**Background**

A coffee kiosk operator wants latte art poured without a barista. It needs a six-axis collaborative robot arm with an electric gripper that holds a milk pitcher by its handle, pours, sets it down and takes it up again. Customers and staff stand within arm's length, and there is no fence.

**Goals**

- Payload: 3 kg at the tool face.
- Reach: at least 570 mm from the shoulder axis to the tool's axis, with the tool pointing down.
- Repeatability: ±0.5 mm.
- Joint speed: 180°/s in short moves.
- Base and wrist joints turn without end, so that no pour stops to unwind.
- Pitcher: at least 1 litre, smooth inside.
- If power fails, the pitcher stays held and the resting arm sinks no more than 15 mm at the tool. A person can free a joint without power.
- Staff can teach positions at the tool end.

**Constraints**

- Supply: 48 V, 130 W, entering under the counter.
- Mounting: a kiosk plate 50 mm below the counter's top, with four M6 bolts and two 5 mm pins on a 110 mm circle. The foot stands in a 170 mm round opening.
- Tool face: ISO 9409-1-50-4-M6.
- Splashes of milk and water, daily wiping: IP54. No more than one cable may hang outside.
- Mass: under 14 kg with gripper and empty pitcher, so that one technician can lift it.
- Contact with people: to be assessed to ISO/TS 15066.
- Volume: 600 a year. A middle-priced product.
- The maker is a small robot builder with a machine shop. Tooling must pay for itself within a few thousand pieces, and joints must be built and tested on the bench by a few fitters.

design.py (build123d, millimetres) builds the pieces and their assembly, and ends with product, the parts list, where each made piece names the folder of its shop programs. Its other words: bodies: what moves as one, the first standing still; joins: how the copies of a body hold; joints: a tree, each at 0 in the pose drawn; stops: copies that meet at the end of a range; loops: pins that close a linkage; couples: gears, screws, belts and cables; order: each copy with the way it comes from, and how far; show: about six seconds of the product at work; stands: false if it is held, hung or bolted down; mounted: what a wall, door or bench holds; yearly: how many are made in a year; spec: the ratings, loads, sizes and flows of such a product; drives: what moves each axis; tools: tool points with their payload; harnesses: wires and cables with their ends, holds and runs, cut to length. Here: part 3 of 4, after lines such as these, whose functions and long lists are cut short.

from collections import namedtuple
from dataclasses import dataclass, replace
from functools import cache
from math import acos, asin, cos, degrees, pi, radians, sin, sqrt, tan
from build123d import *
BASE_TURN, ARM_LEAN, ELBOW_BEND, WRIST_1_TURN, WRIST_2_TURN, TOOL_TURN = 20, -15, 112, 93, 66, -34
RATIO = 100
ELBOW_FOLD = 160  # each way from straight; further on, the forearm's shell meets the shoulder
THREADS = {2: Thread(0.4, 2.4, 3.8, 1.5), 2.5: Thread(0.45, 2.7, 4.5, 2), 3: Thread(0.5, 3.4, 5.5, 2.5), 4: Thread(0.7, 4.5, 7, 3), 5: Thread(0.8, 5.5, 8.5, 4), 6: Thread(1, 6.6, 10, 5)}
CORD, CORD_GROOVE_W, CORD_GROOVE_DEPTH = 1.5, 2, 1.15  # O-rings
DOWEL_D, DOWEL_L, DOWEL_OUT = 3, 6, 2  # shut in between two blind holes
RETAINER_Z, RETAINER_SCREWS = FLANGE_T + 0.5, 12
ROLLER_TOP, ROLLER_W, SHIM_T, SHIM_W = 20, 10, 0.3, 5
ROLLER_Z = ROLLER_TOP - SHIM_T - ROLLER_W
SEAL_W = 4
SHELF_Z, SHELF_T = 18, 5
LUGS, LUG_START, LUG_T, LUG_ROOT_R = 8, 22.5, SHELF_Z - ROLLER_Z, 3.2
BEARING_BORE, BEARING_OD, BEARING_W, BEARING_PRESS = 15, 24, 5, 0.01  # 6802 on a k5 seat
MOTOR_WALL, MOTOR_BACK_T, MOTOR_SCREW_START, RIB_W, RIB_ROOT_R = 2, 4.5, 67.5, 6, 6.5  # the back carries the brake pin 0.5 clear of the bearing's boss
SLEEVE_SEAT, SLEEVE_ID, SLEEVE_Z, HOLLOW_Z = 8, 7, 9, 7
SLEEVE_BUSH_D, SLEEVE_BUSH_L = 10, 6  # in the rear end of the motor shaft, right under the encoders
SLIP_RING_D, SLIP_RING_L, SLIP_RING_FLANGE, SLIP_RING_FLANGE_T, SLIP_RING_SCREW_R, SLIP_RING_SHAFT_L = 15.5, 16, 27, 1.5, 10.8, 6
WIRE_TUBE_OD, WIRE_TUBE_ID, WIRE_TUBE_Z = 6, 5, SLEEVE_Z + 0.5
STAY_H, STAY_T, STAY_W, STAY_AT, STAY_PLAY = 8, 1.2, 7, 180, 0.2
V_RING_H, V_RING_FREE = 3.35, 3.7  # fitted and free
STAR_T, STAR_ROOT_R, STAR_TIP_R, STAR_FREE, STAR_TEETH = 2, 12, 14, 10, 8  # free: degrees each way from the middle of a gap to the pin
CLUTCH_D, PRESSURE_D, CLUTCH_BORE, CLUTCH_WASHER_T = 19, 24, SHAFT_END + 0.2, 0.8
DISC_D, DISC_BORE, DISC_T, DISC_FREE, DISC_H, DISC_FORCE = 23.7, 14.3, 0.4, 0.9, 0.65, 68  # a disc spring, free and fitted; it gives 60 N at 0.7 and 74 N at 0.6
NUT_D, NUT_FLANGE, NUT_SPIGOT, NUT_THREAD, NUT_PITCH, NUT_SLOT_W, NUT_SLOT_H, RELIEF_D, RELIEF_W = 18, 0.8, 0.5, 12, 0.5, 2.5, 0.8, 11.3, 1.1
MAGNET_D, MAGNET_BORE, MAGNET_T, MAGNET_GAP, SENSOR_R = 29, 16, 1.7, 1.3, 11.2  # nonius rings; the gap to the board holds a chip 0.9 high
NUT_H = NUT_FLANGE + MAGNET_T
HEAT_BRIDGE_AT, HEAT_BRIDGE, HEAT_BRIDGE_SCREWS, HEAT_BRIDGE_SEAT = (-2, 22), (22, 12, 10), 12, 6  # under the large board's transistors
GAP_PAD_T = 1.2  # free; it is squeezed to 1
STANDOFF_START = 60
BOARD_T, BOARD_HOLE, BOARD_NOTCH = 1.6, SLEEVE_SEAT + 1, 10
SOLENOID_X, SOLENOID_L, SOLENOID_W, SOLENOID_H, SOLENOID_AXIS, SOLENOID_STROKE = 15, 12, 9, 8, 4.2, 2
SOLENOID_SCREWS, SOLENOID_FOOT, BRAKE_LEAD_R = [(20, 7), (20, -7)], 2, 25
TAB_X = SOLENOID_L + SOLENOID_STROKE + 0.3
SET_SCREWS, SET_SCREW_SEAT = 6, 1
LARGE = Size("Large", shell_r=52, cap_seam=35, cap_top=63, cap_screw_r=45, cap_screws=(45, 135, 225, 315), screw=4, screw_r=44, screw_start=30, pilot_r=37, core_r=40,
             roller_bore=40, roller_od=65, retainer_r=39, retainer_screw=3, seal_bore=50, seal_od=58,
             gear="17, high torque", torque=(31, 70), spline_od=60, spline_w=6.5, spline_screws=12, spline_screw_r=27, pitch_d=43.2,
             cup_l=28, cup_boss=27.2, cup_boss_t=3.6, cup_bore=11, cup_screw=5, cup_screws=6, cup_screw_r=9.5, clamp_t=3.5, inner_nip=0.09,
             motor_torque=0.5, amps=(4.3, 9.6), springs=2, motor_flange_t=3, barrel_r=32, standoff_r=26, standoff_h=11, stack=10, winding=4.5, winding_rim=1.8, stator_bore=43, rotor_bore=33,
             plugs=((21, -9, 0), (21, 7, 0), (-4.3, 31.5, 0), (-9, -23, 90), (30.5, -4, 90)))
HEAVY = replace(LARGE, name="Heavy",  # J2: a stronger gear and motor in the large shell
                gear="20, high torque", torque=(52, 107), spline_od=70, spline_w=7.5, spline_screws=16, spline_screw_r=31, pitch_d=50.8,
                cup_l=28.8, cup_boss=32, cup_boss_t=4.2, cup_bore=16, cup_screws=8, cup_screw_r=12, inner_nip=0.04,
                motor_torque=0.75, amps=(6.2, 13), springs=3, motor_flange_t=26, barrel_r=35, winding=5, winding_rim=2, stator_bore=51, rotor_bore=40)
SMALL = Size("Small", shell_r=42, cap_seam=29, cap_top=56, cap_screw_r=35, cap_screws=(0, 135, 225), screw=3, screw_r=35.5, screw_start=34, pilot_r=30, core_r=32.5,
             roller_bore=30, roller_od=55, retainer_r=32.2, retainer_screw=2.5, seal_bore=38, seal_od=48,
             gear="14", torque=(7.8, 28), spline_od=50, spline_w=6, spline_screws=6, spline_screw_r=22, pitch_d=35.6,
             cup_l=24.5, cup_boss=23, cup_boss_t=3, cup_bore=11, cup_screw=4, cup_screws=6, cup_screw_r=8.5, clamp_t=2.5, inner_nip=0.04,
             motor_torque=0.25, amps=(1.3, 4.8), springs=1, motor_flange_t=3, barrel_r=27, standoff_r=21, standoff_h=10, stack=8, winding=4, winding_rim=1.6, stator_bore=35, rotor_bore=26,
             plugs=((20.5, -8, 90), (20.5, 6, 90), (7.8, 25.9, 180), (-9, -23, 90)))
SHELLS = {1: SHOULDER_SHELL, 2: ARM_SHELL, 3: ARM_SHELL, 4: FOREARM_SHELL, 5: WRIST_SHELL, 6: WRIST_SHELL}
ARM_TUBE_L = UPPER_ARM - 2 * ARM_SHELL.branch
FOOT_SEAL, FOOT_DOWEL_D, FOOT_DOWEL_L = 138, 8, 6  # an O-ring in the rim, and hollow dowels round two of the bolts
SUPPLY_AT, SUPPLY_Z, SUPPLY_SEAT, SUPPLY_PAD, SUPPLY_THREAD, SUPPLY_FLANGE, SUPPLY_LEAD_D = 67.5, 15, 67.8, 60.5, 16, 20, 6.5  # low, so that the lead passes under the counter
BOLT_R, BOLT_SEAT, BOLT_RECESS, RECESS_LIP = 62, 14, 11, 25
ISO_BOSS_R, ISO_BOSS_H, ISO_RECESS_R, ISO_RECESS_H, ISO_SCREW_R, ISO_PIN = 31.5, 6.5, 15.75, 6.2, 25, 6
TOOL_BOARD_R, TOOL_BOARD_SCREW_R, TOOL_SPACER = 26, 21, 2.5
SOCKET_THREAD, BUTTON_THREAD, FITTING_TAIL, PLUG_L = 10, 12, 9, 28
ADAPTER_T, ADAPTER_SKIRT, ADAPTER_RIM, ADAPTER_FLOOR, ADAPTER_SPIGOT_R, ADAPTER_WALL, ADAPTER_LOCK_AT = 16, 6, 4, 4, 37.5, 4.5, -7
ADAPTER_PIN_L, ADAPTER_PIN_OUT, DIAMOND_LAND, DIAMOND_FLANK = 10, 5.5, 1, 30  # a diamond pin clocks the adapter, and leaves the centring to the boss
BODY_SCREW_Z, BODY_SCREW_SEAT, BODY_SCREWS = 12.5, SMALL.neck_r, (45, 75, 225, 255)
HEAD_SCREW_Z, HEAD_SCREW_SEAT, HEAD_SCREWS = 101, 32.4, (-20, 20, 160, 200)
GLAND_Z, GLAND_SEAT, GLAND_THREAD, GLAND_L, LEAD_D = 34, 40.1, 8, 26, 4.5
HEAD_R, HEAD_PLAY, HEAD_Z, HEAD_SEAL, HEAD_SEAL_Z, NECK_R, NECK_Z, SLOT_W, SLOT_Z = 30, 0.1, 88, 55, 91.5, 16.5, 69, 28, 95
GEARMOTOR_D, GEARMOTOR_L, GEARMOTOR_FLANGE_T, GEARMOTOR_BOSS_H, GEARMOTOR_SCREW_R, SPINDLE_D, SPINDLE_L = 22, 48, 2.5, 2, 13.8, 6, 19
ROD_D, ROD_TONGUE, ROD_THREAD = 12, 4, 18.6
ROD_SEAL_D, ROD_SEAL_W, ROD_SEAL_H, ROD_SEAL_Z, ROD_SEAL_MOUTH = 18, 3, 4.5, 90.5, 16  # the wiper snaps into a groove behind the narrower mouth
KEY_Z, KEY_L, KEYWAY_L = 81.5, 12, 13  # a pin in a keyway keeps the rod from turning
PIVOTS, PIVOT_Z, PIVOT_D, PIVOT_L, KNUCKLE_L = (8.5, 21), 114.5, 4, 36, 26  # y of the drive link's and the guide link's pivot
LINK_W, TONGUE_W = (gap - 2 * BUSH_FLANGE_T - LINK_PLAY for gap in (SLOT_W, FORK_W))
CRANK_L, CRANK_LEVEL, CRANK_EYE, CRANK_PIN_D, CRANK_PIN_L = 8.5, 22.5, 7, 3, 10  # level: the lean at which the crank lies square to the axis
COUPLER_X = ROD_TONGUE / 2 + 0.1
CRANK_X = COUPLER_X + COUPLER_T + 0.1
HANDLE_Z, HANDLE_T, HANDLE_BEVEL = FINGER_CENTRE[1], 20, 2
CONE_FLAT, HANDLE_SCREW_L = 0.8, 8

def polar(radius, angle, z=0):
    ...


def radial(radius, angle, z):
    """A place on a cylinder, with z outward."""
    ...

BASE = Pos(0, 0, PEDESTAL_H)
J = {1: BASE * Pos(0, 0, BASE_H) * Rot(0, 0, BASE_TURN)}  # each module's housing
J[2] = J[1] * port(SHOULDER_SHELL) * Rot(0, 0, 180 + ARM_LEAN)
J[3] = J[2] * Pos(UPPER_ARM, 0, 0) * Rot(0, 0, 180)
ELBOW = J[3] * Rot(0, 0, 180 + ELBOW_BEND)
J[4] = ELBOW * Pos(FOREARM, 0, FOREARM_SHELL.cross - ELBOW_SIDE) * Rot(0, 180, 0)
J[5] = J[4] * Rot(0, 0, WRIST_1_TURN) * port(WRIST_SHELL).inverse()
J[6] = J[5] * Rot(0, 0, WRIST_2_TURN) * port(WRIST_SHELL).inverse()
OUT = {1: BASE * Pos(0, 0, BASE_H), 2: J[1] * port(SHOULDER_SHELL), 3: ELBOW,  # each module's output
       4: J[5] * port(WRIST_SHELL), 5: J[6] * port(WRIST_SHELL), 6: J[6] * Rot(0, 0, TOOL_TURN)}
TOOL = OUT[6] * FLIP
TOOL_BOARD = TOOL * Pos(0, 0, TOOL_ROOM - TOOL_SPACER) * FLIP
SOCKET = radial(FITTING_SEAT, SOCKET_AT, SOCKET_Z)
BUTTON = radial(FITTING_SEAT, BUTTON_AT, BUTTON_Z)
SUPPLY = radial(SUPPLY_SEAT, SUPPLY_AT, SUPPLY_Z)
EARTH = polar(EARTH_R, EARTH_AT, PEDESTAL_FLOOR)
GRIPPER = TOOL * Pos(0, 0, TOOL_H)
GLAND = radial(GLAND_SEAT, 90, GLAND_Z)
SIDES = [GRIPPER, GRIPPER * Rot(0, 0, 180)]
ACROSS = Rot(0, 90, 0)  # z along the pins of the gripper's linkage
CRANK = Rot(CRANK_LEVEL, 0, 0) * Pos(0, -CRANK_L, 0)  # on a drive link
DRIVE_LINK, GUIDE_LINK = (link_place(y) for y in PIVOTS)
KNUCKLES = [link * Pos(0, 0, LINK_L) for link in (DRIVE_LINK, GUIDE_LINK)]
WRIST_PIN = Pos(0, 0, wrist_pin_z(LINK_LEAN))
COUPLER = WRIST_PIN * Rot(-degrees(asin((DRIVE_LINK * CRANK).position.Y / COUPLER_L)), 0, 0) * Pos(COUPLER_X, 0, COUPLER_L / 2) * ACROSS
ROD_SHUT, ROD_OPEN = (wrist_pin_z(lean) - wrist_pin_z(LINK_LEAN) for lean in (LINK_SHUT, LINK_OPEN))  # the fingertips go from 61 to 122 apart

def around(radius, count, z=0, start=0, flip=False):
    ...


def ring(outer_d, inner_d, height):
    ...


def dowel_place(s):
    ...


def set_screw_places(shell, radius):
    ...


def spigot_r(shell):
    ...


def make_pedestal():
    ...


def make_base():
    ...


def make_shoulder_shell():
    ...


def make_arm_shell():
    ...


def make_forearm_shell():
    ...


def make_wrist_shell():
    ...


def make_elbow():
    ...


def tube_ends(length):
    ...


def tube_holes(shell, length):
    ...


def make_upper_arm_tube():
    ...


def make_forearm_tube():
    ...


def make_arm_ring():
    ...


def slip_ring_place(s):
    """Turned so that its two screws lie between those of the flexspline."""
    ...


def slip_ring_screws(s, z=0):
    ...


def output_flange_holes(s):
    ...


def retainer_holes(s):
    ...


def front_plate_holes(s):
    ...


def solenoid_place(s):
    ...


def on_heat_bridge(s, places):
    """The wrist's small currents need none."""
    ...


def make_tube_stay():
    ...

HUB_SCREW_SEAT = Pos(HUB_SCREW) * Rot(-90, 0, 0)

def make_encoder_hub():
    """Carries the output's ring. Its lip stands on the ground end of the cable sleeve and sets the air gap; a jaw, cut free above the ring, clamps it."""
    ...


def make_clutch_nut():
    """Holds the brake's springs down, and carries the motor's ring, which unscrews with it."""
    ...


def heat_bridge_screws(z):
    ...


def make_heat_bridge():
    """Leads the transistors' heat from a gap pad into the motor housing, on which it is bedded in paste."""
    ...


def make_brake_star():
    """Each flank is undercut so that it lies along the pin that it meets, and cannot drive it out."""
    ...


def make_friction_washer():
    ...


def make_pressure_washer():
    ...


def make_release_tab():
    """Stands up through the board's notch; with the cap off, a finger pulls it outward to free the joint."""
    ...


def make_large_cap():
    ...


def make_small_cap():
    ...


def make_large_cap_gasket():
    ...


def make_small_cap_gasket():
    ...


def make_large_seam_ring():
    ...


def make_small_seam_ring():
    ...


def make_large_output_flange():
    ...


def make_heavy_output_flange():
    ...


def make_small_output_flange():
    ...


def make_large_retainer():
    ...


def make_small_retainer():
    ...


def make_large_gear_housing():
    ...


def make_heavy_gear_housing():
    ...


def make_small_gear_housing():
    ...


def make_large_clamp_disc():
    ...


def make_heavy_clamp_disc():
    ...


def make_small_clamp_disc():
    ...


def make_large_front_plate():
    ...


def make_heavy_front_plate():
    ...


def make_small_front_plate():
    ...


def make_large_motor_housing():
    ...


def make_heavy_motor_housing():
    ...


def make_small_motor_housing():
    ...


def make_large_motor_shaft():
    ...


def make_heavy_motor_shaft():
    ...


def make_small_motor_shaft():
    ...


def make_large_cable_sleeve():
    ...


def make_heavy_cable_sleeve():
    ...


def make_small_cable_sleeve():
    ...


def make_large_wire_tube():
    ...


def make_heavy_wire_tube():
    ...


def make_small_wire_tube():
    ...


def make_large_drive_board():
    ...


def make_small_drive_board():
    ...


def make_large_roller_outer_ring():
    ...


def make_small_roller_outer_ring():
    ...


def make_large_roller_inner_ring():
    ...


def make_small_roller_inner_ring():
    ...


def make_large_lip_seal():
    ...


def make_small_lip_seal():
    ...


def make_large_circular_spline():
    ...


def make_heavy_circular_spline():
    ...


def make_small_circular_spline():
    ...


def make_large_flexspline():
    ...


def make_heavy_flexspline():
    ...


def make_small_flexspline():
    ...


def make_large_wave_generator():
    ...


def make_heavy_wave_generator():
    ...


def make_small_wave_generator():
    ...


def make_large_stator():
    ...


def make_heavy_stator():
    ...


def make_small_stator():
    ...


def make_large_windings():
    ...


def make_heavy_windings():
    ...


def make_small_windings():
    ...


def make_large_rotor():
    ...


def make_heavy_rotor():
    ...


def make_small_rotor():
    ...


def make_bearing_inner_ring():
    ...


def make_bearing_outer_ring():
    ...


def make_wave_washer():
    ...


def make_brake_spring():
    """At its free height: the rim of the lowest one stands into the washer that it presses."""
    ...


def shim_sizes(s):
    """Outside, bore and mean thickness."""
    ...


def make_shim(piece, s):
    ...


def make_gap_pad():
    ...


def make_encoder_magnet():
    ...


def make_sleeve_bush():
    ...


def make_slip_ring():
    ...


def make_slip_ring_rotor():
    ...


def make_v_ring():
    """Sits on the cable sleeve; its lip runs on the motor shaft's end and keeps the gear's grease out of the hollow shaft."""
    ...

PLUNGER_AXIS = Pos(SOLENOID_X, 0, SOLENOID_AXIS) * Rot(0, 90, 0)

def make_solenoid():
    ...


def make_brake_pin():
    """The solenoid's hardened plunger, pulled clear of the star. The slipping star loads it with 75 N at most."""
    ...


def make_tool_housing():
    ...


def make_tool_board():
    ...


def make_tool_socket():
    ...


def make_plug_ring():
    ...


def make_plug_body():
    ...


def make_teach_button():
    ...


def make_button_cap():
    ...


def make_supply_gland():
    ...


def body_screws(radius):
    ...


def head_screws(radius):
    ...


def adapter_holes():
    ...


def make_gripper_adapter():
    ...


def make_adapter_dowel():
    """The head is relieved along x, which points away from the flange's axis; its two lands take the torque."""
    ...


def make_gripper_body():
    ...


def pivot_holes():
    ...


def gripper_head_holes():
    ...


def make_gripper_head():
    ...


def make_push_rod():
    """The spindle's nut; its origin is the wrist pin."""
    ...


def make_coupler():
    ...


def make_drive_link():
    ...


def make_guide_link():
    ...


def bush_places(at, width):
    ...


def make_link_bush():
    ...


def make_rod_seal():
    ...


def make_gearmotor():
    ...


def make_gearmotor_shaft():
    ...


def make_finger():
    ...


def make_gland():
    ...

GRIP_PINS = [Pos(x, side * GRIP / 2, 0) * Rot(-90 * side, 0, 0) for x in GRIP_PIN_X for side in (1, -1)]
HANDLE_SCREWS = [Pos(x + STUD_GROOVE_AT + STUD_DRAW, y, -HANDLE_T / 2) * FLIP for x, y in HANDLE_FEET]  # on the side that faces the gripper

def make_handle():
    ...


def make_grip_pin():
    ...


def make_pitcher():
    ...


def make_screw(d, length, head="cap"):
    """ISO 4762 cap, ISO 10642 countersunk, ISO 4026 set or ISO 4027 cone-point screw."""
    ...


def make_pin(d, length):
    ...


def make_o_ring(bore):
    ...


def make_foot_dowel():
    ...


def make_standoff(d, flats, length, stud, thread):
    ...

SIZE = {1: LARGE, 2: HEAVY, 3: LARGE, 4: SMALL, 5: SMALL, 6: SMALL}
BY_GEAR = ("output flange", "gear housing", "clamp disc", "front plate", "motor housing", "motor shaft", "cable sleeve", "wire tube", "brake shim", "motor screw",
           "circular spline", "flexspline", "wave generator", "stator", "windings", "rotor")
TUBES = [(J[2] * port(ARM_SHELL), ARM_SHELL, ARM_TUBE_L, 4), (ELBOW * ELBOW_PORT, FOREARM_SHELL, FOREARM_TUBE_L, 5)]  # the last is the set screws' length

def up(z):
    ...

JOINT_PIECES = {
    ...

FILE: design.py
    "lug screw": ("housing", lambda s, shell: around(s.screw_r, LUGS, SHELF_Z + SHELF_T, LUG_START)),
    "gear housing": ("housing", lambda s, shell: up(0)),
    "retainer": ("housing", lambda s, shell: up(0)),
    "retainer screw": ("housing", lambda s, shell: retainer_holes(s)[0].places),
    "lip seal": ("housing", lambda s, shell: up(RETAINER_Z)),
    "outer shim": ("housing", lambda s, shell: up(ROLLER_TOP - SHIM_T)),
    "roller outer ring": ("housing", lambda s, shell: up(ROLLER_Z)),
    "circular spline": ("housing", lambda s, shell: up(s.spline_z)),
    "front plate": ("housing", lambda s, shell: up(0)),
    "Spline screw": ("housing", lambda s, shell: front_plate_holes(s)[0].places),
    "Bearing outer ring": ("housing", lambda s, shell: up(s.motor_z) + up(s.rear_z)),
    "Wave washer": ("housing", lambda s, shell: up(s.rear_z + BEARING_W)),
    "motor housing": ("housing", lambda s, shell: up(0)),
    "motor screw": ("housing", lambda s, shell: around(s.motor_screw_r, 4, s.motor_z + s.motor_flange_t, MOTOR_SCREW_START)),
    "stator": ("housing", lambda s, shell: up(s.stack_z)),
    "windings": ("housing", lambda s, shell: up(s.stack_z)),
    "Brake solenoid": ("housing", lambda s, shell: [solenoid_place(s)]),
    "Solenoid screw": ("housing", lambda s, shell: [solenoid_place(s) * Pos(x, y, SOLENOID_FOOT) for x, y in SOLENOID_SCREWS]),
    "Heat bridge": ("housing", lambda s, shell: on_heat_bridge(s, up(0))),
    "Heat bridge screw": ("housing", lambda s, shell: on_heat_bridge(s, heat_bridge_screws(HEAT_BRIDGE_SEAT))),
    "Gap pad": ("housing", lambda s, shell: on_heat_bridge(s, up(s.standoff_h))),
    "standoff": ("housing", lambda s, shell: around(s.standoff_r, 3, s.back_z, STANDOFF_START)),
    "drive board": ("housing", lambda s, shell: up(s.board_z)),
    "Board screw": ("housing", lambda s, shell: around(s.standoff_r, 3, s.board_z + BOARD_T, STAY_AT)[1:]),
    "Stay standoff": ("housing", lambda s, shell: [polar(s.standoff_r, STAY_AT, s.board_z + BOARD_T)]),
    "Tube stay": ("housing", lambda s, shell: [polar(0, STAY_AT, s.stay_z)]),
    "Stay screw": ("housing", lambda s, shell: [polar(s.standoff_r, STAY_AT, s.stay_z + STAY_T)]),
    "wire tube": ("housing", lambda s, shell: [polar(0, STAY_AT, WIRE_TUBE_Z)]),
    "Slip ring rotor": ("housing", lambda s, shell: up(HOLLOW_Z)),
    "Brake pin": ("pin", lambda s, shell: [solenoid_place(s)]),
    "Release tab": ("pin", lambda s, shell: [solenoid_place(s) * PLUNGER_AXIS * Pos(0, 0, TAB_X)]),
    "motor shaft": ("rotor", lambda s, shell: up(0)),
    "rotor": ("rotor", lambda s, shell: up(s.stack_z - 2)),
    "wave generator": ("rotor", lambda s, shell: up(s.spline_z)),
    "Bearing inner ring": ("rotor", lambda s, shell: up(s.motor_z) + up(s.rear_z)),
    "Brake star": ("star", lambda s, shell: up(s.star_z)),
    "brake shim": ("rotor", lambda s, shell: up(s.clutch_z)),
    "Friction washer": ("rotor", lambda s, shell: up(s.star_z - CLUTCH_WASHER_T)),
    "Pressure washer": ("rotor", lambda s, shell: up(s.star_z + STAR_T)),
    "Brake spring": ("rotor", lambda s, shell: [Pos(0, 0, s.nut_z - DISC_FREE - n * DISC_T) for n in reversed(range(s.springs))]),
    "Clutch nut": ("rotor", lambda s, shell: up(s.nut_z)),
    "Motor encoder magnet": ("rotor", lambda s, shell: up(s.nut_z + NUT_FLANGE)),
    "Sleeve bush": ("rotor", lambda s, shell: up(s.shaft_top - SLEEVE_BUSH_L)),
    "output flange": ("output", lambda s, shell: up(0)),
    "output screw": ("output", lambda s, shell: output_flange_holes(s)[0].places),
    "Flange dowel": ("output", lambda s, shell: [dowel_place(s) * Pos(0, 0, DOWEL_OUT - DOWEL_L)]),
    "seam ring": ("output", lambda s, shell: up(0)),
    "roller inner ring": ("output", lambda s, shell: up(ROLLER_Z)),
    "inner shim": ("output", lambda s, shell: up(ROLLER_TOP - SHIM_T)),
    "clamp disc": ("output", lambda s, shell: up(ROLLER_TOP)),
    "flexspline": ("output", lambda s, shell: up(s.cup_z)),
    "flexspline screw": ("output", lambda s, shell: around(s.cup_screw_r, s.cup_screws, s.cup_z + s.cup_boss_t)),
    "cable sleeve": ("output", lambda s, shell: up(SLEEVE_Z)),
    "Sleeve seal": ("output", lambda s, shell: up(s.spline_z - V_RING_H)),
    "Encoder hub": ("output", lambda s, shell: up(s.hub_z)),
    "Hub screw": ("output", lambda s, shell: [Pos(0, 0, s.hub_z) * HUB_SCREW_SEAT]),
    "Output encoder magnet": ("output", lambda s, shell: up(s.hub_z)),
    "Slip ring": ("output", lambda s, shell: [slip_ring_place(s)]),
    "Slip ring screw": ("output", lambda s, shell: slip_ring_screws(s, -SLIP_RING_FLANGE_T)),
}


def size_of(k, piece):
    """None for a piece that all joints share."""
    return None if piece[0].isupper() else SIZE[k] if piece in BY_GEAR else SHELLS[k].size


def fitted(piece, part, size=None):
    """The copies of a joint's piece in all joints, or in those of one size."""
    carrier, places = JOINT_PIECES[piece]
    return [(OUT if carrier == "output" else J)[k] * place * part for k in J if size_of(k, piece) is size for place in places(SIZE[k], SHELLS[k])]


def set_screws(at, shell, length, screw_l):
    return [at * end * place * make_screw(3, screw_l, "set") for end in tube_ends(length) for place in set_screw_places(shell, spigot_r(shell) - SET_SCREW_SEAT + screw_l)]


LINK_BUSHES = [place for at, width in ((DRIVE_LINK, LINK_W), (GUIDE_LINK, LINK_W), *[(knuckle, TONGUE_W) for knuckle in KNUCKLES]) for place in bush_places(at, width)]
ADAPTER_LOCK = radial(ISO_BOSS_R + 10, ADAPTER_LOCK_AT, -ADAPTER_SKIRT / 2)

if __name__ == "__main__":
    arm_shell, wrist_shell, arm_ring, spacer = make_arm_shell(), make_wrist_shell(), make_arm_ring(), ring(5, THREADS[2.5].clear, TOOL_SPACER)
    finger, drive_link, guide_link, coupler, link_bush = make_finger(), make_drive_link(), make_guide_link(), make_coupler(), make_link_bush()
    foot_dowel, grip_pin = make_foot_dowel(), make_grip_pin()
    held = GRIPPER * Pos(0, 0, HANDLE_Z)
    assembly = Compound(children=[
        Pos() * make_pedestal(),  # Pedestal-1
        SUPPLY * make_supply_gland(),  # Supply gland-1
        EARTH * Pos(0, 0, 0.8) * make_screw(4, 5),  # Earth screw-1
        BASE * Pos(0, 0, CORD / 2 - CORD_GROOVE_DEPTH) * make_o_ring(FOOT_SEAL),  # Foot seal-1
        *[BASE * place * foot_dowel for place in around(BOLT_R, 2, -FOOT_DOWEL_L / 2)],  # Foot dowel
        BASE * make_base(),  # Base-1
        *[BASE * place * make_screw(6, 30) for place in around(BOLT_R, 4, BOLT_SEAT)],  # Base bolt
        J[1] * make_shoulder_shell(),  # Shoulder shell-1
        *[J[k] * arm_shell for k in (2, 3)],  # Arm shell
        TUBES[0][0] * make_upper_arm_tube(),  # Upper arm tube-1
        *set_screws(*TUBES[0]),  # Upper arm set screw
        *[TUBES[0][0] * end * arm_ring for end in tube_ends(ARM_TUBE_L)],  # Arm ring
        ELBOW * make_elbow(),  # Elbow-1
        TUBES[1][0] * make_forearm_tube(),  # Forearm tube-1
        *set_screws(*TUBES[1]),  # Forearm set screw
        J[4] * make_forearm_shell(),  # Forearm shell-1
        *[J[k] * wrist_shell for k in (5, 6)],  # Wrist shell
        *fitted("cap", make_large_cap(), LARGE),  # Large cap
        *fitted("cap", make_small_cap(), SMALL),  # Small cap
        *fitted("cap gasket", make_large_cap_gasket(), LARGE),  # Large cap gasket
        *fitted("cap gasket", make_small_cap_gasket(), SMALL),  # Small cap gasket
        *fitted("seam ring", make_large_seam_ring(), LARGE),  # Large seam ring
        *fitted("seam ring", make_small_seam_ring(), SMALL),  # Small seam ring
        *fitted("output flange", make_large_output_flange(), LARGE),  # Large output flange
        *fitted("output flange", make_heavy_output_flange(), HEAVY),  # Heavy output flange
        *fitted("output flange", make_small_output_flange(), SMALL),  # Small output flange
        *fitted("retainer", make_large_retainer(), LARGE),  # Large retainer
        *fitted("retainer", make_small_retainer(), SMALL),  # Small retainer
        *fitted("lip seal", make_large_lip_seal(), LARGE),  # Large lip seal
        *fitted("lip seal", make_small_lip_seal(), SMALL),  # Small lip seal
        *fitted("roller outer ring", make_large_roller_outer_ring(), LARGE),  # Large roller outer ring
        *fitted("roller outer ring", make_small_roller_outer_ring(), SMALL),  # Small roller outer ring
        *fitted("roller inner ring", make_large_roller_inner_ring(), LARGE),  # Large roller inner ring
        *fitted("roller inner ring", make_small_roller_inner_ring(), SMALL),  # Small roller inner ring
        *fitted("outer shim", make_shim("outer shim", LARGE), LARGE),  # Large outer shim
        *fitted("outer shim", make_shim("outer shim", SMALL), SMALL),  # Small outer shim

        *fitted("inner shim", make_shim("inner shim", LARGE), LARGE),  # Large inner shim
        *fitted("inner shim", make_shim("inner shim", SMALL), SMALL),  # Small inner shim
        *fitted("gear housing", make_large_gear_housing(), LARGE),  # Large gear housing
        *fitted("gear housing", make_heavy_gear_housing(), HEAVY),  # Heavy gear housing
        *fitted("gear housing", make_small_gear_housing(), SMALL),  # Small gear housing
        *fitted("clamp disc", make_large_clamp_disc(), LARGE),  # Large clamp disc
        *fitted("clamp disc", make_heavy_clamp_disc(), HEAVY),  # Heavy clamp disc
        *fitted("clamp disc", make_small_clamp_disc(), SMALL),  # Small clamp disc
        *fitted("flexspline", make_large_flexspline(), LARGE),  # Large flexspline
        *fitted("flexspline", make_heavy_flexspline(), HEAVY),  # Heavy flexspline
        *fitted("flexspline", make_small_flexspline(), SMALL),  # Small flexspline
        *fitted("circular spline", make_large_circular_spline(), LARGE),  # Large circular spline
        *fitted("circular spline", make_heavy_circular_spline(), HEAVY),  # Heavy circular spline
        *fitted("circular spline", make_small_circular_spline(), SMALL),  # Small circular spline
        *fitted("wave generator", make_large_wave_generator(), LARGE),  # Large wave generator
        *fitted("wave generator", make_heavy_wave_generator(), HEAVY),  # Heavy wave generator
        *fitted("wave generator", make_small_wave_generator(), SMALL),  # Small wave generator
        *fitted("front plate", make_large_front_plate(), LARGE),  # Large front plate
        *fitted("front plate", make_heavy_front_plate(), HEAVY),  # Heavy front plate
        *fitted("front plate", make_small_front_plate(), SMALL),  # Small front plate
        *fitted("motor shaft", make_large_motor_shaft(), LARGE),  # Large motor shaft
        *fitted("motor shaft", make_heavy_motor_shaft(), HEAVY),  # Heavy motor shaft
        *fitted("motor shaft", make_small_motor_shaft(), SMALL),  # Small motor shaft
        *fitted("rotor", make_large_rotor(), LARGE),  # Large rotor
        *fitted("rotor", make_heavy_rotor(), HEAVY),  # Heavy rotor
        *fitted("rotor", make_small_rotor(), SMALL),  # Small rotor
        *fitted("stator", make_large_stator(), LARGE),  # Large stator
        *fitted("stator", make_heavy_stator(), HEAVY),  # Heavy stator
        *fitted("stator", make_small_stator(), SMALL),  # Small stator
        *fitted("windings", make_large_windings(), LARGE),  # Large windings
        *fitted("windings", make_heavy_windings(), HEAVY),  # Heavy windings
        *fitted("windings", make_small_windings(), SMALL),  # Small windings
        *fitted("motor housing", make_large_motor_housing(), LARGE),  # Large motor housing
        *fitted("motor housing", make_heavy_motor_housing(), HEAVY),  # Heavy motor housing
        *fitted("motor housing", make_small_motor_housing(), SMALL),  # Small motor housing
        *fitted("cable sleeve", make_large_cable_sleeve(), LARGE),  # Large cable sleeve
        *fitted("cable sleeve", make_heavy_cable_sleeve(), HEAVY),  # Heavy cable sleeve
        *fitted("cable sleeve", make_small_cable_sleeve(), SMALL),  # Small cable sleeve
        *fitted("wire tube", make_large_wire_tube(), LARGE),  # Large wire tube
        *fitted("wire tube", make_heavy_wire_tube(), HEAVY),  # Heavy wire tube
        *fitted("wire tube", make_small_wire_tube(), SMALL),  # Small wire tube
        *fitted("brake shim", make_shim("brake shim", LARGE), LARGE),  # Large brake shim
        *fitted("brake shim", make_shim("brake shim", HEAVY), HEAVY),  # Heavy brake shim
        *fitted("brake shim", make_shim("brake shim", SMALL), SMALL),  # Small brake shim
        *fitted("drive board", make_large_drive_board(), LARGE),  # Large drive board
        *fitted("drive board", make_small_drive_board(), SMALL),  # Small drive board
        *fitted("Bearing outer ring", make_bearing_outer_ring()),  # Bearing outer ring
        *fitted("Bearing inner ring", make_bearing_inner_ring()),  # Bearing inner ring
        *fitted("Wave washer", make_wave_washer()),  # Wave washer
        *fitted("Sleeve seal", make_v_ring()),  # Sleeve seal
        *fitted("Brake star", make_brake_star()),  # Brake star
        *fitted("Friction washer", make_friction_washer()),  # Friction washer
        *fitted("Pressure washer", make_pressure_washer()),  # Pressure washer
        *fitted("Brake spring", make_brake_spring()),  # Brake spring
        *fitted("Clutch nut", make_clutch_nut()),  # Clutch nut
        *fitted("Release tab", make_release_tab()),  # Release tab
        *fitted("Brake solenoid", make_solenoid()),  # Brake solenoid
        *fitted("Brake pin", make_brake_pin()),  # Brake pin
        *fitted("Motor encoder magnet", make_encoder_magnet()),  # Motor encoder magnet
        *fitted("Output encoder magnet", make_encoder_magnet()),  # Output encoder magnet
        *fitted("Encoder hub", make_encoder_hub()),  # Encoder hub
        *fitted("Hub screw", make_screw(2, 8)),  # Hub screw
        *fitted("Heat bridge", make_heat_bridge()),  # Heat bridge
        *fitted("Heat bridge screw", make_screw(2.5, 10)),  # Heat bridge screw
        *fitted("Gap pad", make_gap_pad()),  # Gap pad
        *fitted("standoff", make_standoff(2.5, 5, LARGE.standoff_h, 3, 5), LARGE),  # Large standoff
        *fitted("standoff", make_standoff(2.5, 5, SMALL.standoff_h, 3, 5), SMALL),  # Small standoff
        *fitted("Sleeve bush", make_sleeve_bush()),  # Sleeve bush
        *fitted("Slip ring", make_slip_ring()),  # Slip ring
        *fitted("Slip ring rotor", make_slip_ring_rotor()),  # Slip ring rotor
        *fitted("Slip ring screw", make_screw(2, 6)),  # Slip ring screw
        *fitted("Tube stay", make_tube_stay()),  # Tube stay
        *fitted("Stay standoff", make_standoff(2.5, 5, STAY_H, 5, 5)),  # Stay standoff
        *fitted("Stay screw", make_screw(2.5, 5)),  # Stay screw
        *fitted("Flange dowel", make_pin(DOWEL_D, DOWEL_L)),  # Flange dowel
        *fitted("output screw", make_screw(4, 12), LARGE),  # Large output screw
        *fitted("output screw", make_screw(3, 10), SMALL),  # Small output screw
        *fitted("lug screw", make_screw(4, 12), LARGE),  # Large lug screw
        *fitted("lug screw", make_screw(3, 12), SMALL),  # Small lug screw
        *fitted("retainer screw", make_screw(LARGE.retainer_screw, 8), LARGE),  # Large retainer screw
        *fitted("retainer screw", make_screw(SMALL.retainer_screw, 8), SMALL),  # Small retainer screw
        *fitted("flexspline screw", make_screw(5, 14), LARGE),  # Large flexspline screw
        *fitted("flexspline screw", make_screw(4, 12), SMALL),  # Small flexspline screw
        *fitted("Spline screw", make_screw(3, 16)),  # Spline screw
        *fitted("motor screw", make_screw(2.5, 8), LARGE),  # Large motor screw
        *fitted("motor screw", make_screw(2.5, 30), HEAVY),  # Heavy motor screw
        *fitted("motor screw", make_screw(2.5, 8), SMALL),  # Small motor screw
        *fitted("Solenoid screw", make_screw(2.5, 6)),  # Solenoid screw
        *fitted("Board screw", make_screw(2.5, 5)),  # Board screw
        *fitted("Cap screw", make_screw(2.5, 8)),  # Cap screw
        TOOL * make_tool_housing(),  # Tool housing-1
        TOOL_BOARD * make_tool_board(),  # Tool board-1
        *[TOOL_BOARD * place * spacer for place in around(TOOL_BOARD_SCREW_R, 3, -TOOL_SPACER)],  # Spacer
        *[TOOL_BOARD * place * make_screw(2.5, 8) for place in around(TOOL_BOARD_SCREW_R, 3, BOARD_T)],  # Tool board screw
        TOOL * SOCKET * make_tool_socket(),  # Tool socket-1
        TOOL * BUTTON * make_teach_button(),  # Teach button-1
        TOOL * BUTTON * make_button_cap(),  # Button cap-1
        TOOL * SOCKET * make_plug_ring(),  # Plug ring-1
        TOOL * SOCKET * make_plug_body(),  # Plug body-1
        GRIPPER * make_gripper_adapter(),  # Gripper adapter-1
        GRIPPER * Pos(ISO_SCREW_R, 0, -ADAPTER_PIN_OUT) * make_adapter_dowel(),  # Adapter dowel-1
        *[GRIPPER * place * make_screw(6, 12) for place in adapter_holes()[0].places],  # Adapter screw
        GRIPPER * ADAPTER_LOCK * make_screw(3, 10, "set"),  # Adapter set screw-1
        GRIPPER * Pos(0, 0, ADAPTER_RIM) * make_small_seam_ring(),  # Small seam ring
        GRIPPER * make_gripper_body(),  # Gripper body-1
        *[GRIPPER * place * make_screw(3, 8, "countersunk") for place in body_screws(BODY_SCREW_SEAT - 0.04)],  # Body screw
        GRIPPER * GLAND * make_gland(),  # Gland-1
        GRIPPER * make_gripper_head(),  # Gripper head-1
        GRIPPER * Pos(0, 0, HEAD_SEAL_Z) * make_o_ring(HEAD_SEAL),  # Head seal-1
        *[GRIPPER * place * make_screw(3, 8, "countersunk") for place in head_screws(HEAD_SCREW_SEAT - 0.04)],  # Head screw
        GRIPPER * Pos(0, 0, NECK_Z) * make_gearmotor(),  # Gripper motor-1
        GRIPPER * Pos(0, 0, NECK_Z) * make_gearmotor_shaft(),  # Gripper motor shaft-1
        *[GRIPPER * place * Pos(0, 0, GEARMOTOR_FLANGE_T) * make_screw(2.5, 8) for place in gripper_head_holes()[1].places],  # Gripper motor screw
        GRIPPER * Pos(0, 0, ROD_SEAL_Z) * make_rod_seal(),  # Rod seal-1
        GRIPPER * WRIST_PIN * make_push_rod(),  # Push rod-1
        GRIPPER * radial(NECK_R - KEY_L, 0, KEY_Z) * make_pin(CRANK_PIN_D, KEY_L),  # Key pin-1
        GRIPPER * WRIST_PIN * Pos(-CRANK_PIN_L / 2, 0, 0) * ACROSS * make_pin(CRANK_PIN_D, CRANK_PIN_L),  # Wrist pin-1
        *[side * COUPLER * coupler for side in SIDES],  # Coupler
        *[side * DRIVE_LINK * CRANK * Pos(COUPLER_X, 0, 0) * ACROSS * make_pin(CRANK_PIN_D, CRANK_PIN_L) for side in SIDES],  # Crank pin
        *[side * DRIVE_LINK * drive_link for side in SIDES],  # Drive link
        *[side * GUIDE_LINK * guide_link for side in SIDES],  # Guide link
        *[side * place * link_bush for side in SIDES for place in LINK_BUSHES],  # Link bush
        *[GRIPPER * place * Pos(0, 0, -PIVOT_L) * make_pin(PIVOT_D, PIVOT_L) for place in pivot_holes().places],  # Pivot pin
        *[side * knuckle * Pos(-KNUCKLE_L / 2, 0, 0) * ACROSS * make_pin(PIVOT_D, KNUCKLE_L) for side in SIDES for knuckle in KNUCKLES],  # Knuckle pin
        *[side * finger for side in SIDES],  # Finger
        held * make_handle(),  # Handle-1
        *[held * place * grip_pin for place in GRIP_PINS],  # Grip pin
        held * make_pitcher(),  # Pitcher-1
        *[held * place * make_screw(3, HANDLE_SCREW_L, "cone") for place in HANDLE_SCREWS],  # Handle screw
    ])


# ---- Product
def point(frame, x=0, y=0, z=0):
    return [round(v, 4) for v in (frame * Pos(x, y, z)).position]


def way(frame, x=0, y=0, z=0):
    return [round(v, 6) for v in (frame * Pos(x, y, z)).position - frame.position]


def numbered(piece, count, after=0):
    return [f"{piece}-{after + n + 1}" for n in range(count)]


def copies(k, *pieces):
    """Names of joint k's copies."""
    names = []
    for piece in pieces:
        s = size_of(k, piece)
        counts = [len(JOINT_PIECES[piece][1](SIZE[j], SHELLS[j])) for j in J if j <= k and size_of(j, piece) is s]
        names += numbered(f"{s.name} {piece}" if s else piece, counts[-1], sum(counts[:-1]))
    return names


def one(k, piece):
    return copies(k, piece)[0]


def carried(k, carrier):
    return copies(k, *[piece for piece, (by, _) in JOINT_PIECES.items() if by == carrier])


def made(material, finish, *names, **more):
    return {name: {"folder": name.lower().replace(" ", "_"), "material": material, "finish": finish, **more} for name in names}


def bought(name, material, finish, grams, *threads, **more):
    return {"bought": name, "material": material, "finish": finish, "grams": grams, **({"threads": list(threads)} if threads else {}), **more}


def thread(male, d, pitch, low, high, x=0, y=0):
    return {"male": male, "d": d, "pitch": pitch, "from": [x, y, high], "to": [x, y, low]}


def shims(s, step, *names):
    return {f"{s.name} {name}": bought(f"precision shim ring {bore:g} x {d:g} x {t:g}, picked in steps of {step}", "steel", "steel", round(pi / 4 * (d ** 2 - bore ** 2) * t * 0.00785, 1))
            for name, (d, bore, t) in shim_sizes(s).items() if name in names}


def standoff(length, stud, grams):
    return bought(f"male-female hexagon standoff M2.5 x {length} + {stud}, 5 across flats, brass", "brass", "brass", grams, thread(True, 2.5, 0.45, -stud, 0), thread(False, 2.5, 0.45, length - 5, length))


def shell_pieces(s, grams):
    n, roller = s.name, f"crossed roller bearing {s.roller_bore} x {s.roller_od} x {ROLLER_W}, split outer ring"
    units = [("roller outer ring", roller, "bearing steel", "ground steel"), ("roller inner ring", roller, "bearing steel", "ground steel"),
             ("lip seal", f"rotary shaft seal {s.seal_bore} x {s.seal_od} x {SEAL_W}, nbr", "rubber NBR", "black rubber")]
    return {**made("PC-ABS", WHITE + " plastic", f"{n} cap"),
            **made("foam", "#b8b8b4 rubber", f"{n} cap gasket"),
            **made("rubber NBR", RING_GREY, f"{n} seam ring"),
            **made("aluminium 7075-T6", "aluminium", f"{n} retainer"),
            **made("FR4", "green", f"{n} drive board"),
            **shims(s, 0.02, "outer shim", "inner shim"),
            f"{n} standoff": standoff(s.standoff_h, 3, round(0.17 * s.standoff_h, 1)),
            **{f"{n} {piece}": bought(*unit, g) for (piece, *unit), g in zip(units, grams)}}


def gear_pieces(s, grams):
    n = s.name
    gears = f"strain wave reducer, hollow cup component set {s.gear}, 100 to 1, {s.torque[0]} N m"
    motor = f"frameless torque motor {s.spline_od} x {s.stack}, bore {s.rotor_bore}, {s.motor_torque} N m, 48 V"
    units = [("circular spline", gears, "cast iron", "grey steel"), ("flexspline", gears, "alloy steel", "bright steel"), ("wave generator", gears, "bearing steel", "bright steel"),
             ("stator", motor, "laminated silicon steel", "steel"), ("windings", motor, "copper, potted", "copper"), ("rotor", motor, "steel ring with neodymium magnets", "nickel")]
    return {**made("aluminium 7075-T6", "aluminium", f"{n} output flange"),
            **made("aluminium 6061-T6", "aluminium", f"{n} gear housing", f"{n} front plate", f"{n} motor housing"),
            **made("alloy steel 42CrMo4", "steel", f"{n} clamp disc"),
            **made("alloy steel 42CrMo4", "ground steel", f"{n} motor shaft", threads=[thread(True, NUT_THREAD, NUT_PITCH, s.nut_seat_z + RELIEF_W, s.shaft_top)]),
            **made("stainless steel 304", "stainless steel", f"{n} cable sleeve", f"{n} wire tube"),
            **shims(s, 0.05, "brake shim"),
            **{f"{n} {piece}": bought(*unit, g) for (piece, *unit), g in zip(units, grams)}}


WHITE, RING_GREY = "#eeeee6", "#55565a rubber"
SOLENOID = "pin brake solenoid 12 V, 1 W, stroke 2, hardened 3 mm pin, with return spring"
GEARMOTOR = "servo gear motor 22 x 48 with lead screw M6 x 1 and thrust bearing, 24 V, 8 W, 0.2 N m (0.3 peak), 300 rpm, with encoder and RS-485 drive"
SLIP_RING = "capsule slip ring 15.5 x 16 with flange, gold contacts, 2 x 10 A and 2 x 2 A, 60 V, PTFE leads"
NONIUS = f"magnetic nonius ring {MAGNET_D} x {MAGNET_BORE} on a steel carrier, 32 and 31 pole pairs of 1.28 mm, for the {{}} encoder"
PLUG = "moulded cable plug M8 A, 4 pins, straight, 30 V, 3 A"
BUTTON_UNIT = "short panel push button 12 mm, momentary, 2 A"
GLAND_UNIT = "brass cable gland M8 with bend spring"
# The screws inside are of class 12.9 and are set in thread locker; those on the outside of the gripper, and its pins, are stainless
SCREWS = {"Earth screw": "ISO4762 M4x5", "Upper arm set screw": "ISO4026 M3x4", "Flange dowel": "ISO2338 3x6",
          "Large output screw": "ISO4762 M4x12", "Small output screw": "ISO4762 M3x10", "Large lug screw": "ISO4762 M4x12", "Small lug screw": "ISO4762 M3x12",
          "Large retainer screw": "ISO4762 M3x8", "Small retainer screw": "ISO4762 M2.5x8", "Hub screw": "ISO4762 M2x8", "Heat bridge screw": "ISO4762 M2.5x10",
          "Large flexspline screw": "ISO4762 M5x14", "Small flexspline screw": "ISO4762 M4x12", "Spline screw": "ISO4762 M3x16",
          "Large motor screw": "ISO4762 M2.5x8", "Heavy motor screw": "ISO4762 M2.5x30", "Small motor screw": "ISO4762 M2.5x8",
          "Solenoid screw": "ISO4762 M2.5x6", "Slip ring screw": "ISO4762 M2x6", "Stay screw": "ISO4762 M2.5x5", "Board screw": "ISO4762 M2.5x5", "Tool board screw": "ISO4762 M2.5x8",
          "Adapter screw": "ISO4762 M6x12", "Gripper motor screw": "ISO4762 M2.5x8", "Key pin": "ISO2338 3x12"}
STAINLESS = {"Head screw": "ISO10642 M3x8", "Adapter set screw": "ISO4026 M3x10", "Pivot pin": "ISO2338 4x36", "Knuckle pin": "ISO2338 4x26", "Crank pin": "ISO2338 3x10", "Wrist pin": "ISO2338 3x10"}

pieces = {
    **made("aluminium A356", "#d4d4d6 paint", "Pedestal"),
    **made("aluminium A356", "#66666a paint", "Base"),
    **made("aluminium A356", WHITE + " paint", "Shoulder shell", "Arm shell", "Elbow", "Forearm shell", "Wrist shell"),
    **made("aluminium 6061-T6", WHITE + " paint", "Upper arm tube", "Forearm tube", "Gripper body"),
    **made("rubber NBR", RING_GREY, "Arm ring"),
    **shell_pieces(LARGE, (93, 67, 6)),
    **shell_pieces(SMALL, (71, 49, 5)),
    **gear_pieces(LARGE, (75, 30, 45, 68, 72, 54)),
    **gear_pieces(HEAVY, (130, 56, 84, 89, 104, 72)),
    **gear_pieces(SMALL, (45, 18, 27, 40, 45, 32)),
    **made("steel C45", "blackened steel", "Brake star"),
    **made("phosphor bronze", "bronze", "Friction washer", "Pressure washer", "Push rod", "Coupler"),
    **made("free-cutting steel 11SMnPb30", "blackened steel", "Clutch nut", threads=[thread(False, NUT_THREAD, NUT_PITCH, -NUT_SPIGOT, NUT_H)]),
    **made("stainless steel 304", "stainless steel", "Release tab", "Tube stay"),
    **made("aluminium 7075-T6", "aluminium", "Encoder hub"),
    **made("aluminium 6061-T6", "aluminium", "Heat bridge", "Tool housing", "Gripper adapter", "Gripper head", "Finger", "Handle"),
    **made("aluminium 6061-T6", "#4a443c anodised aluminium", "Drive link", "Guide link"),
    **made("FR4", "green", "Tool board"),
    **{piece: {"bought": name, "material": "stainless steel", "finish": "stainless steel"} for piece, name in STAINLESS.items()},
    "Body screw": {"bought": "ISO10642 M3x8", "material": "stainless steel", "finish": WHITE + " paint"},
    **{piece: {"bought": name} for piece, name in SCREWS.items()},
    "Forearm set screw": {"bought": "ISO4026 M3x5", "finish": WHITE + " paint"},
    "Cap screw": bought("sealing socket cap screw M2.5 x 8, seal under the head", "stainless steel", "blackened steel", 0.6, thread(True, 2.5, 0.45, -8, 0)),
    "Sleeve seal": bought("V-ring seal V-8A, nbr", "rubber NBR", "black rubber", 0.2),
    "Bearing outer ring": {"bought": "BEARING 6802"},
    "Bearing inner ring": {"bought": "BEARING 6802"},
    "Wave washer": bought("wave spring washer for bearing 6802, 30 N", "spring steel", "steel", 0.3, flexible=True),
    "Brake solenoid": bought(SOLENOID, "zinc steel", "zinc steel", 6),
    "Brake pin": bought(SOLENOID, "steel", "steel", 1.4),
    "Brake spring": bought(f"disc spring for ball bearings {DISC_D} x {DISC_BORE} x {DISC_T}, free height {DISC_FREE}, {DISC_FORCE} N at {DISC_H}", "spring steel", "blackened spring steel", 0.9, flexible=True),
    "Gap pad": bought(f"insulating thermal pad {HEAT_BRIDGE[0]} x {HEAT_BRIDGE[1]} x {GAP_PAD_T}, 3 W/mK, adhesive on one side", "silicone", "grey rubber", 0.9),
    "Motor encoder magnet": bought(NONIUS.format("motor"), "steel with bonded ferrite", "dark grey steel", 4.4),
    "Output encoder magnet": bought(NONIUS.format("output"), "steel with bonded ferrite", "dark grey steel", 4.4),
    "Sleeve bush": bought("plain bush 8 x 10 x 6, steel backed, PTFE lined", "steel and PTFE", "bronze", 1.2),
    "Slip ring": bought(SLIP_RING, "PBT", "black plastic", 7),
    "Slip ring rotor": bought(SLIP_RING, "PBT", "black plastic", 1.5),
    "Base bolt": bought("sealing socket cap screw M6 x 30, seal under the head", "steel", "blackened steel", 8.3, thread(True, 6, 1, -30, -6)),
    "Foot dowel": bought("hollow dowel pin 8 x 6.4 x 6", "steel", "steel", 0.8),
    "Adapter dowel": bought(f"diamond locating pin {ISO_PIN} x {ADAPTER_PIN_L}, no shoulder, relieved head {ADAPTER_PIN_OUT} long, hardened and ground", "steel", "steel", 1.7),
    "Foot seal": {"bought": f"ORING {FOOT_SEAL}x{CORD}"},
    "Head seal": {"bought": f"ORING {HEAD_SEAL}x{CORD}"},
    "Rod seal": bought(f"snap-in rod wiper seal {ROD_D} x {ROD_SEAL_D} x {ROD_SEAL_W} / {ROD_SEAL_H}, food grade", "rubber FKM", "black rubber", 0.8),
    "Link bush": bought("flanged plain bush 4 x 5.5 x 6, flange 9.5, plastic, food grade, runs dry", "acetal (POM)", "dark grey plastic", 0.14),
    "Grip pin": bought("locating pin with 60 degree cone 7 x 5, ground shank 4 x 5", "stainless steel", "stainless steel", 1.1),
    "Stay standoff": standoff(STAY_H, 5, 1.4),
    "Spacer": bought("spacer sleeve 2.7 x 5 x 2.5, nylon", "PA6", "white plastic", 0.05),
    "Supply gland": bought("brass cable gland M16 with 0.4 m supply lead, 5 cores, and circular connector M16, 5 pins, 60 V, 7 A, at its far end", "brass, nickel plated", "nickel", 25, thread(True, SUPPLY_THREAD, 1.5, -FITTING_TAIL, 0)),  # without the lead, which hangs under the counter
    "Tool socket": bought("circular connector M8 A, 4 pins, screw-in, 30 V, 3 A", "brass, nickel plated", "nickel", 5,
                          thread(True, SOCKET_THREAD, 0.75, -FITTING_TAIL, 0), thread(False, 8, 1, -4, 2)),
    "Plug ring": bought(PLUG, "brass, nickel plated", "nickel", 3, thread(True, 8, 1, -3, 2)),
    "Plug body": bought(PLUG, "PA6", "black plastic", 2),
    "Teach button": bought(BUTTON_UNIT, "stainless steel", "blackened steel", 6, thread(True, BUTTON_THREAD, 0.75, -FITTING_TAIL, 0)),
    "Button cap": bought(BUTTON_UNIT, "stainless steel", "chrome", 1),
    "Gripper motor": bought(GEARMOTOR, "steel", "black paint", 95),
    "Gripper motor shaft": bought(GEARMOTOR, "steel", "steel", 6, thread(True, SPINDLE_D, THREADS[SPINDLE_D].pitch, GEARMOTOR_BOSS_H, SPINDLE_L)),
    "Gland": bought(GLAND_UNIT, "brass, nickel plated", "nickel", 7, thread(True, GLAND_THREAD, 1, -6, 0)),
    "Pitcher": bought("milk pitcher with two studs welded on outside", "stainless steel 304", "#ddd8c0 paint", 290, inside="stainless steel"),
    "Handle screw": bought(f"set screw with cone point ISO 4027 M3 x {HANDLE_SCREW_L}, socket 1.5", "stainless steel", "stainless steel", 0.3, thread(True, 3, 0.5, 1.1 - HANDLE_SCREW_L, 0)),
}

SHELL_COPY = {1: "Shoulder shell-1", 2: "Arm shell-1", 3: "Arm shell-2", 4: "Forearm shell-1", 5: "Wrist shell-1", 6: "Wrist shell-2"}
FACE_COPY = {1: "Base-1", 2: "Shoulder shell-1", 3: "Elbow-1", 4: "Wrist shell-1", 5: "Wrist shell-2", 6: "Tool housing-1"}  # what each output flange is screwed to
TOOL_END = {"Tool housing": 1, "Tool board": 1, "Spacer": 3, "Tool board screw": 3, "Tool socket": 1, "Teach button": 1, "Button cap": 1, "Plug ring": 1, "Plug body": 1,
            "Gripper adapter": 1, "Adapter dowel": 1, "Adapter screw": 4, "Adapter set screw": 1, "Gripper body": 1, "Body screw": 4, "Gland": 1,
            "Gripper head": 1, "Head seal": 1, "Head screw": 4, "Gripper motor": 1, "Gripper motor screw": 3, "Rod seal": 1, "Key pin": 1, "Pivot pin": 4,
            "Handle": 1, "Grip pin": 4, "Pitcher": 1, "Handle screw": 2}
LINKS = ["base", "shoulder", "upper arm", "forearm", "wrist 1", "wrist 2", "tool"]
BUSHES = {n: numbered("Link bush", len(LINK_BUSHES), (n - 1) * len(LINK_BUSHES)) for n in (1, 2)}
bodies = {
    "base": ["Pedestal-1", "Supply gland-1", "Earth screw-1", "Foot seal-1", *numbered("Foot dowel", 2), "Base-1", *numbered("Base bolt", 4), *carried(1, "output")],
    "shoulder": [SHELL_COPY[1], *carried(1, "housing"), *carried(2, "output")],
    "upper arm": [SHELL_COPY[2], SHELL_COPY[3], "Upper arm tube-1", *numbered("Upper arm set screw", 2 * SET_SCREWS), *numbered("Arm ring", 2), *carried(2, "housing"), *carried(3, "housing")],
    "forearm": ["Elbow-1", "Forearm tube-1", SHELL_COPY[4], *numbered("Forearm set screw", 2 * SET_SCREWS), *carried(3, "output"), *carried(4, "housing")],
    "wrist 1": [SHELL_COPY[5], *carried(4, "output"), *carried(5, "housing")],
    "wrist 2": [SHELL_COPY[6], *carried(5, "output"), *carried(6, "housing")],
    "tool": [*[name for piece, count in TOOL_END.items() for name in numbered(piece, count)], "Small seam ring-4", *carried(6, "output")],
    **{f"rotor {k}": carried(k, "rotor") for k in J},
    **{f"star {k}": carried(k, "star") for k in J},
    **{f"brake pin {k}": carried(k, "pin") for k in J},
    "spindle": ["Gripper motor shaft-1"],
    "push rod": ["Push rod-1", "Wrist pin-1"],
    **{f"coupler {n}": [f"Coupler-{n}"] for n in BUSHES},
    **{f"drive link {n}": [f"Drive link-{n}", f"Crank pin-{n}", f"Knuckle pin-{2 * n - 1}", *BUSHES[n][:2]] for n in BUSHES},
    **{f"guide link {n}": [f"Guide link-{n}", f"Knuckle pin-{2 * n}", *BUSHES[n][2:4]] for n in BUSHES},
    **{f"jaw {n}": [f"Finger-{n}", *BUSHES[n][4:]] for n in BUSHES},
}

joins = [["Upper arm tube-1", SHELL_COPY[2], "glue"], ["Upper arm tube-1", SHELL_COPY[3], "glue"], ["Forearm tube-1", "Elbow-1", "glue"], ["Forearm tube-1", SHELL_COPY[4], "glue"],
         *[[name, "Upper arm tube-1", "press"] for name in numbered("Arm ring", 2)],
         ["Adapter dowel-1", "Gripper adapter-1", "press"], ["Small seam ring-4", "Gripper adapter-1", "press"], ["Wrist pin-1", "Push rod-1", "press"],
         ["Rod seal-1", "Gripper head-1", "snap"], *[[name, "Gripper head-1", "press"] for name in ("Key pin-1", *numbered("Pivot pin", 4))],
         *[[name, bodies[f"{body} {n}"][0], "press"] for body in ("drive link", "guide link", "jaw") for n in BUSHES for name in bodies[f"{body} {n}"][1:]],
         *[[name, "Pedestal-1", "press"] for name in numbered("Foot dowel", 2)], *[[name, "Handle-1", "press"] for name in numbered("Grip pin", 4)]]
for k in J:
    joins += [[name, one(k, seat), how] for piece, seat, how in (
        ("stator", "motor housing", "glue"), ("rotor", "motor shaft", "glue"), ("Sleeve bush", "motor shaft", "press"), ("Motor encoder magnet", "Clutch nut", "glue"),
        ("wave generator", "motor shaft", "press"), ("Bearing inner ring", "motor shaft", "press"), ("lip seal", "retainer", "press"), ("seam ring", "output flange", "press"),
        ("Release tab", "Brake pin", "press"), ("wire tube", "Slip ring rotor", "glue"), ("Gap pad", "Heat bridge", "glue"), ("Encoder hub", "cable sleeve", "clamp"),
        ("cable sleeve", "output flange", "glue"), ("Sleeve seal", "cable sleeve", "press"), ("Output encoder magnet", "Encoder hub", "glue")) for name in copies(k, piece)]
    joins += [[one(k, "Flange dowel"), FACE_COPY[k], "press"], [one(k, "Bearing outer ring"), one(k, "front plate"), "press"]]


def hinge(name, on, at):
    return {"name": name, "type": "hinge", "on": on, "moves": name, "at": point(at), "axis": way(at, x=-1)}


# Slip rings let the joints turn without end; the controller keeps the links off each other and off the counter, and so limits J2 and J3
RANGES = {2: {"range": [-360, 360]}, 3: {"range": [-ELBOW_FOLD - ELBOW_BEND, ELBOW_FOLD - ELBOW_BEND]}}
joints = [*[{"name": f"J{k}", "type": "hinge", "on": LINKS[k - 1], "moves": LINKS[k], "at": point(J[k]), "axis": way(J[k], z=1), **RANGES.get(k, {})} for k in J],
          {"name": "grip", "type": "slide", "on": "tool", "moves": "push rod", "at": point(GRIPPER, z=KEY_Z), "axis": way(GRIPPER, z=1), "range": [ROD_SHUT, ROD_OPEN]},
          {"name": "spindle", "type": "hinge", "on": "tool", "moves": "spindle", "at": point(GRIPPER, z=NECK_Z), "axis": way(GRIPPER, z=1)}]
loops = []
for n, side in enumerate(SIDES, 1):
    joints += [hinge(f"drive link {n}", "tool", side * DRIVE_LINK), hinge(f"guide link {n}", "tool", side * GUIDE_LINK),
               hinge(f"jaw {n}", f"drive link {n}", side * KNUCKLES[0]), hinge(f"coupler {n}", "push rod", side * WRIST_PIN)]
    loops += [{"between": [f"coupler {n}", f"drive link {n}"], "at": point(side * DRIVE_LINK * CRANK, CRANK_X), "axis": way(side, x=1)},
              {"between": [f"guide link {n}", f"jaw {n}"], "at": point(side * KNUCKLES[1]), "axis": way(side, x=1)}]
# The spindle's lead angle is 3.4 degrees: it locks itself, and keeps the grip without power
couples = [{"follows": "spindle", "drive": "grip", "ratio": -360 / THREADS[SPINDLE_D].pitch, "between": ["Gripper motor shaft-1", "Push rod-1"]}]
stops = [{"joint": "grip", "at": ROD_SHUT, "between": ["Push rod-1", "Gripper motor-1"]}, {"joint": "grip", "at": ROD_OPEN, "between": ["Drive link-1", "Guide link-1"]}]
drives = []
for k in J:
    housing_turns = k <= 2
    carrier = LINKS[k if housing_turns else k - 1]
    brake = [one(k, "Brake pin"), one(k, "Brake solenoid")]
    joints += [{"name": f"rotor {k}", "type": "hinge", "on": carrier, "moves": f"rotor {k}", "at": point(J[k], z=SIZE[k].stack_z), "axis": way(J[k], z=1)},
               {"name": f"clutch {k}", "type": "hinge", "on": f"rotor {k}", "moves": f"star {k}", "at": point(J[k], z=SIZE[k].star_z + STAR_T / 2), "axis": way(J[k], z=1),
                "holds_by": [one(k, "Pressure washer"), one(k, "Brake star")]},
               {"name": f"brake {k}", "type": "slide", "on": carrier, "moves": f"brake pin {k}", "at": point(J[k] * solenoid_place(SIZE[k]) * PLUNGER_AXIS),
                "axis": way(J[k] * solenoid_place(SIZE[k]), x=-1), "range": [0, SOLENOID_STROKE], "holds_by": brake}]  # the coil holds the pin out and the unit's spring holds it in
    stops += [{"joint": f"brake {k}", "at": end, "between": brake} for end in (0, SOLENOID_STROKE)]
    couples.append({"follows": f"rotor {k}", "drive": f"J{k}", "ratio": RATIO if housing_turns else -RATIO, "between": copies(k, "wave generator", "flexspline"), "unit": True})
    rated, peak = SIZE[k].torque  # the gear's limits; through it, at 80%, each motor gives more
    drives.append({"joint": f"J{k}", "by": copies(k, "stator", "rotor"), "rated": rated, "peak": peak, "speed": 180, "brake": True})

drives.append({"joint": "grip", "by": ["Gripper motor-1", "Gripper motor shaft-1"], "rated": 280, "peak": 420, "speed": 5})  # on the rod, at 22%; 28 and 42 N at each finger


def put(names, frame=Pos(), z=1, travel=30):
    return {"put": [names] if isinstance(names, str) else names, "from": way(frame, z=z), "travel": travel}


def module_steps(k):
    """A joint module, built and run in on the bench. Board, clutch and slip ring come off again; no bond lies across their way."""
    def step(pieces, z=1, travel=70):
        return put(copies(k, *pieces.split(", ")), J[k], z, travel)

    front_bearing, rear_bearing = zip(copies(k, "Bearing inner ring"), copies(k, "Bearing outer ring"))
    cooling = [step(piece) for piece in ("Heat bridge", "Heat bridge screw", "Gap pad") if copies(k, piece)]
    return [{"group": f"solenoid {k}", "steps": [step("Brake solenoid, Brake pin"), put(copies(k, "Release tab"), J[k] * solenoid_place(SIZE[k]) * PLUNGER_AXIS)]},
            {"group": f"slip ring {k}", "steps": [step("Slip ring, Slip ring rotor"), step("wire tube")]},
            {"group": f"motor ring {k}", "steps": [step("Clutch nut"), step("Motor encoder magnet")]},
            {"group": f"output ring {k}", "steps": [step("Encoder hub"), step("Output encoder magnet", -1)]},
            {"group": f"shaft {k}", "steps": [step("motor shaft"), step("Sleeve bush"), step("rotor"), put(list(rear_bearing), J[k]), put(list(front_bearing), J[k], -1),
                                              step("front plate", -1), step("wave generator", -1)]},
            {"group": f"motor {k}", "steps": [step("motor housing"), step("stator, windings", -1), step("Wave washer", -1)]},
            {"group": f"module {k}", "steps": [
                step("gear housing"), step("outer shim", -1), step("roller outer ring, roller inner ring", -1), step("retainer", -1), step("retainer screw", -1), step("lip seal", -1),
                step("output flange", -1), step("inner shim"), step("clamp disc"), step("flexspline"), step("flexspline screw"), step("cable sleeve", 1, 110), step("Sleeve seal"), step("circular spline"),
                put(f"@shaft {k}", J[k], 1, 70), step("Spline screw"), put(f"@motor {k}", J[k], 1, 60), step("motor screw"),
                step("brake shim"), step("Friction washer"), step("Brake star"), step("Pressure washer"), *[put(spring, J[k]) for spring in copies(k, "Brake spring")], put(f"@motor ring {k}", J[k]),
                put(f"@solenoid {k}", J[k] * solenoid_place(SIZE[k]) * PLUNGER_AXIS), step("Solenoid screw"), step("standoff"), *cooling,
                step("drive board"), step("Board screw"), step("Stay standoff"), put(f"@output ring {k}", J[k]), put(copies(k, "Hub screw"), OUT[k] * HUB_SCREW_SEAT, 1, 9),
                put(f"@slip ring {k}", J[k], -1, 120), step("Slip ring screw", -1), step("Tube stay"), step("Stay screw")]}]


def output_steps(k):
    return [put(copies(k, "Flange dowel"), J[k]), put(f"@module {k}", J[k]), put(copies(k, "output screw"), J[k], 1, 120), put(copies(k, "seam ring"), J[k], 1, 120)]


def shell_steps(k, moving, z):
    return [put(moving, J[k], z, 130), put(copies(k, "lug screw"), J[k], 1, 120)]


def tube_steps(n, tube_copy, shell_copy, screw):
    at, shell, length, _ = TUBES[n]
    screws = [put(name, at * place, 1, 10) for name, place in zip(numbered(screw, 2 * SET_SCREWS), tube_holes(shell, length)[0].places)]
    return [put(tube_copy, at), *screws[:SET_SCREWS], put(shell_copy, at), *screws[SET_SCREWS:]]


def radial_steps(piece, places):
    return [put(name, GRIPPER * place, 1, 12) for name, place in zip(numbered(piece, len(places)), places)]


def bushing_steps(n):
    across = SIDES[n - 1] * ACROSS
    return [{"group": f"{piece.lower()} {n}", "steps": [put(f"{piece}-{n}"), put(bushes[::2], across), put(bushes[1::2], across, -1), *[put(pin, across) for pin in pins]]}
            for piece, bushes, *pins in (("Drive link", BUSHES[n][:2], f"Crank pin-{n}"), ("Guide link", BUSHES[n][2:4]), ("Finger", BUSHES[n][4:]))]


# Each link gets its bus while its shell is still empty: the leads are taped to the wall, and their plug hangs out of the cap's opening until the module is in
order = [
    *[step for k in J for step in module_steps(k)],
    {"group": "shoulder", "steps": [put(FACE_COPY[2]), *output_steps(2)]},
    {"group": "upper arm", "steps": [put(SHELL_COPY[2]), *tube_steps(0, "Upper arm tube-1", SHELL_COPY[3], "Upper arm set screw"), {"put": numbered("Arm ring", 2), "in_place": "opened"}]},
    {"group": "forearm", "steps": [put("Elbow-1"), *output_steps(3), *tube_steps(1, "Forearm tube-1", SHELL_COPY[4], "Forearm set screw")]},
    {"group": "wrist 1", "steps": [put(FACE_COPY[4]), *output_steps(4)]},
    {"group": "wrist 2", "steps": [put(FACE_COPY[5]), *output_steps(5)]},
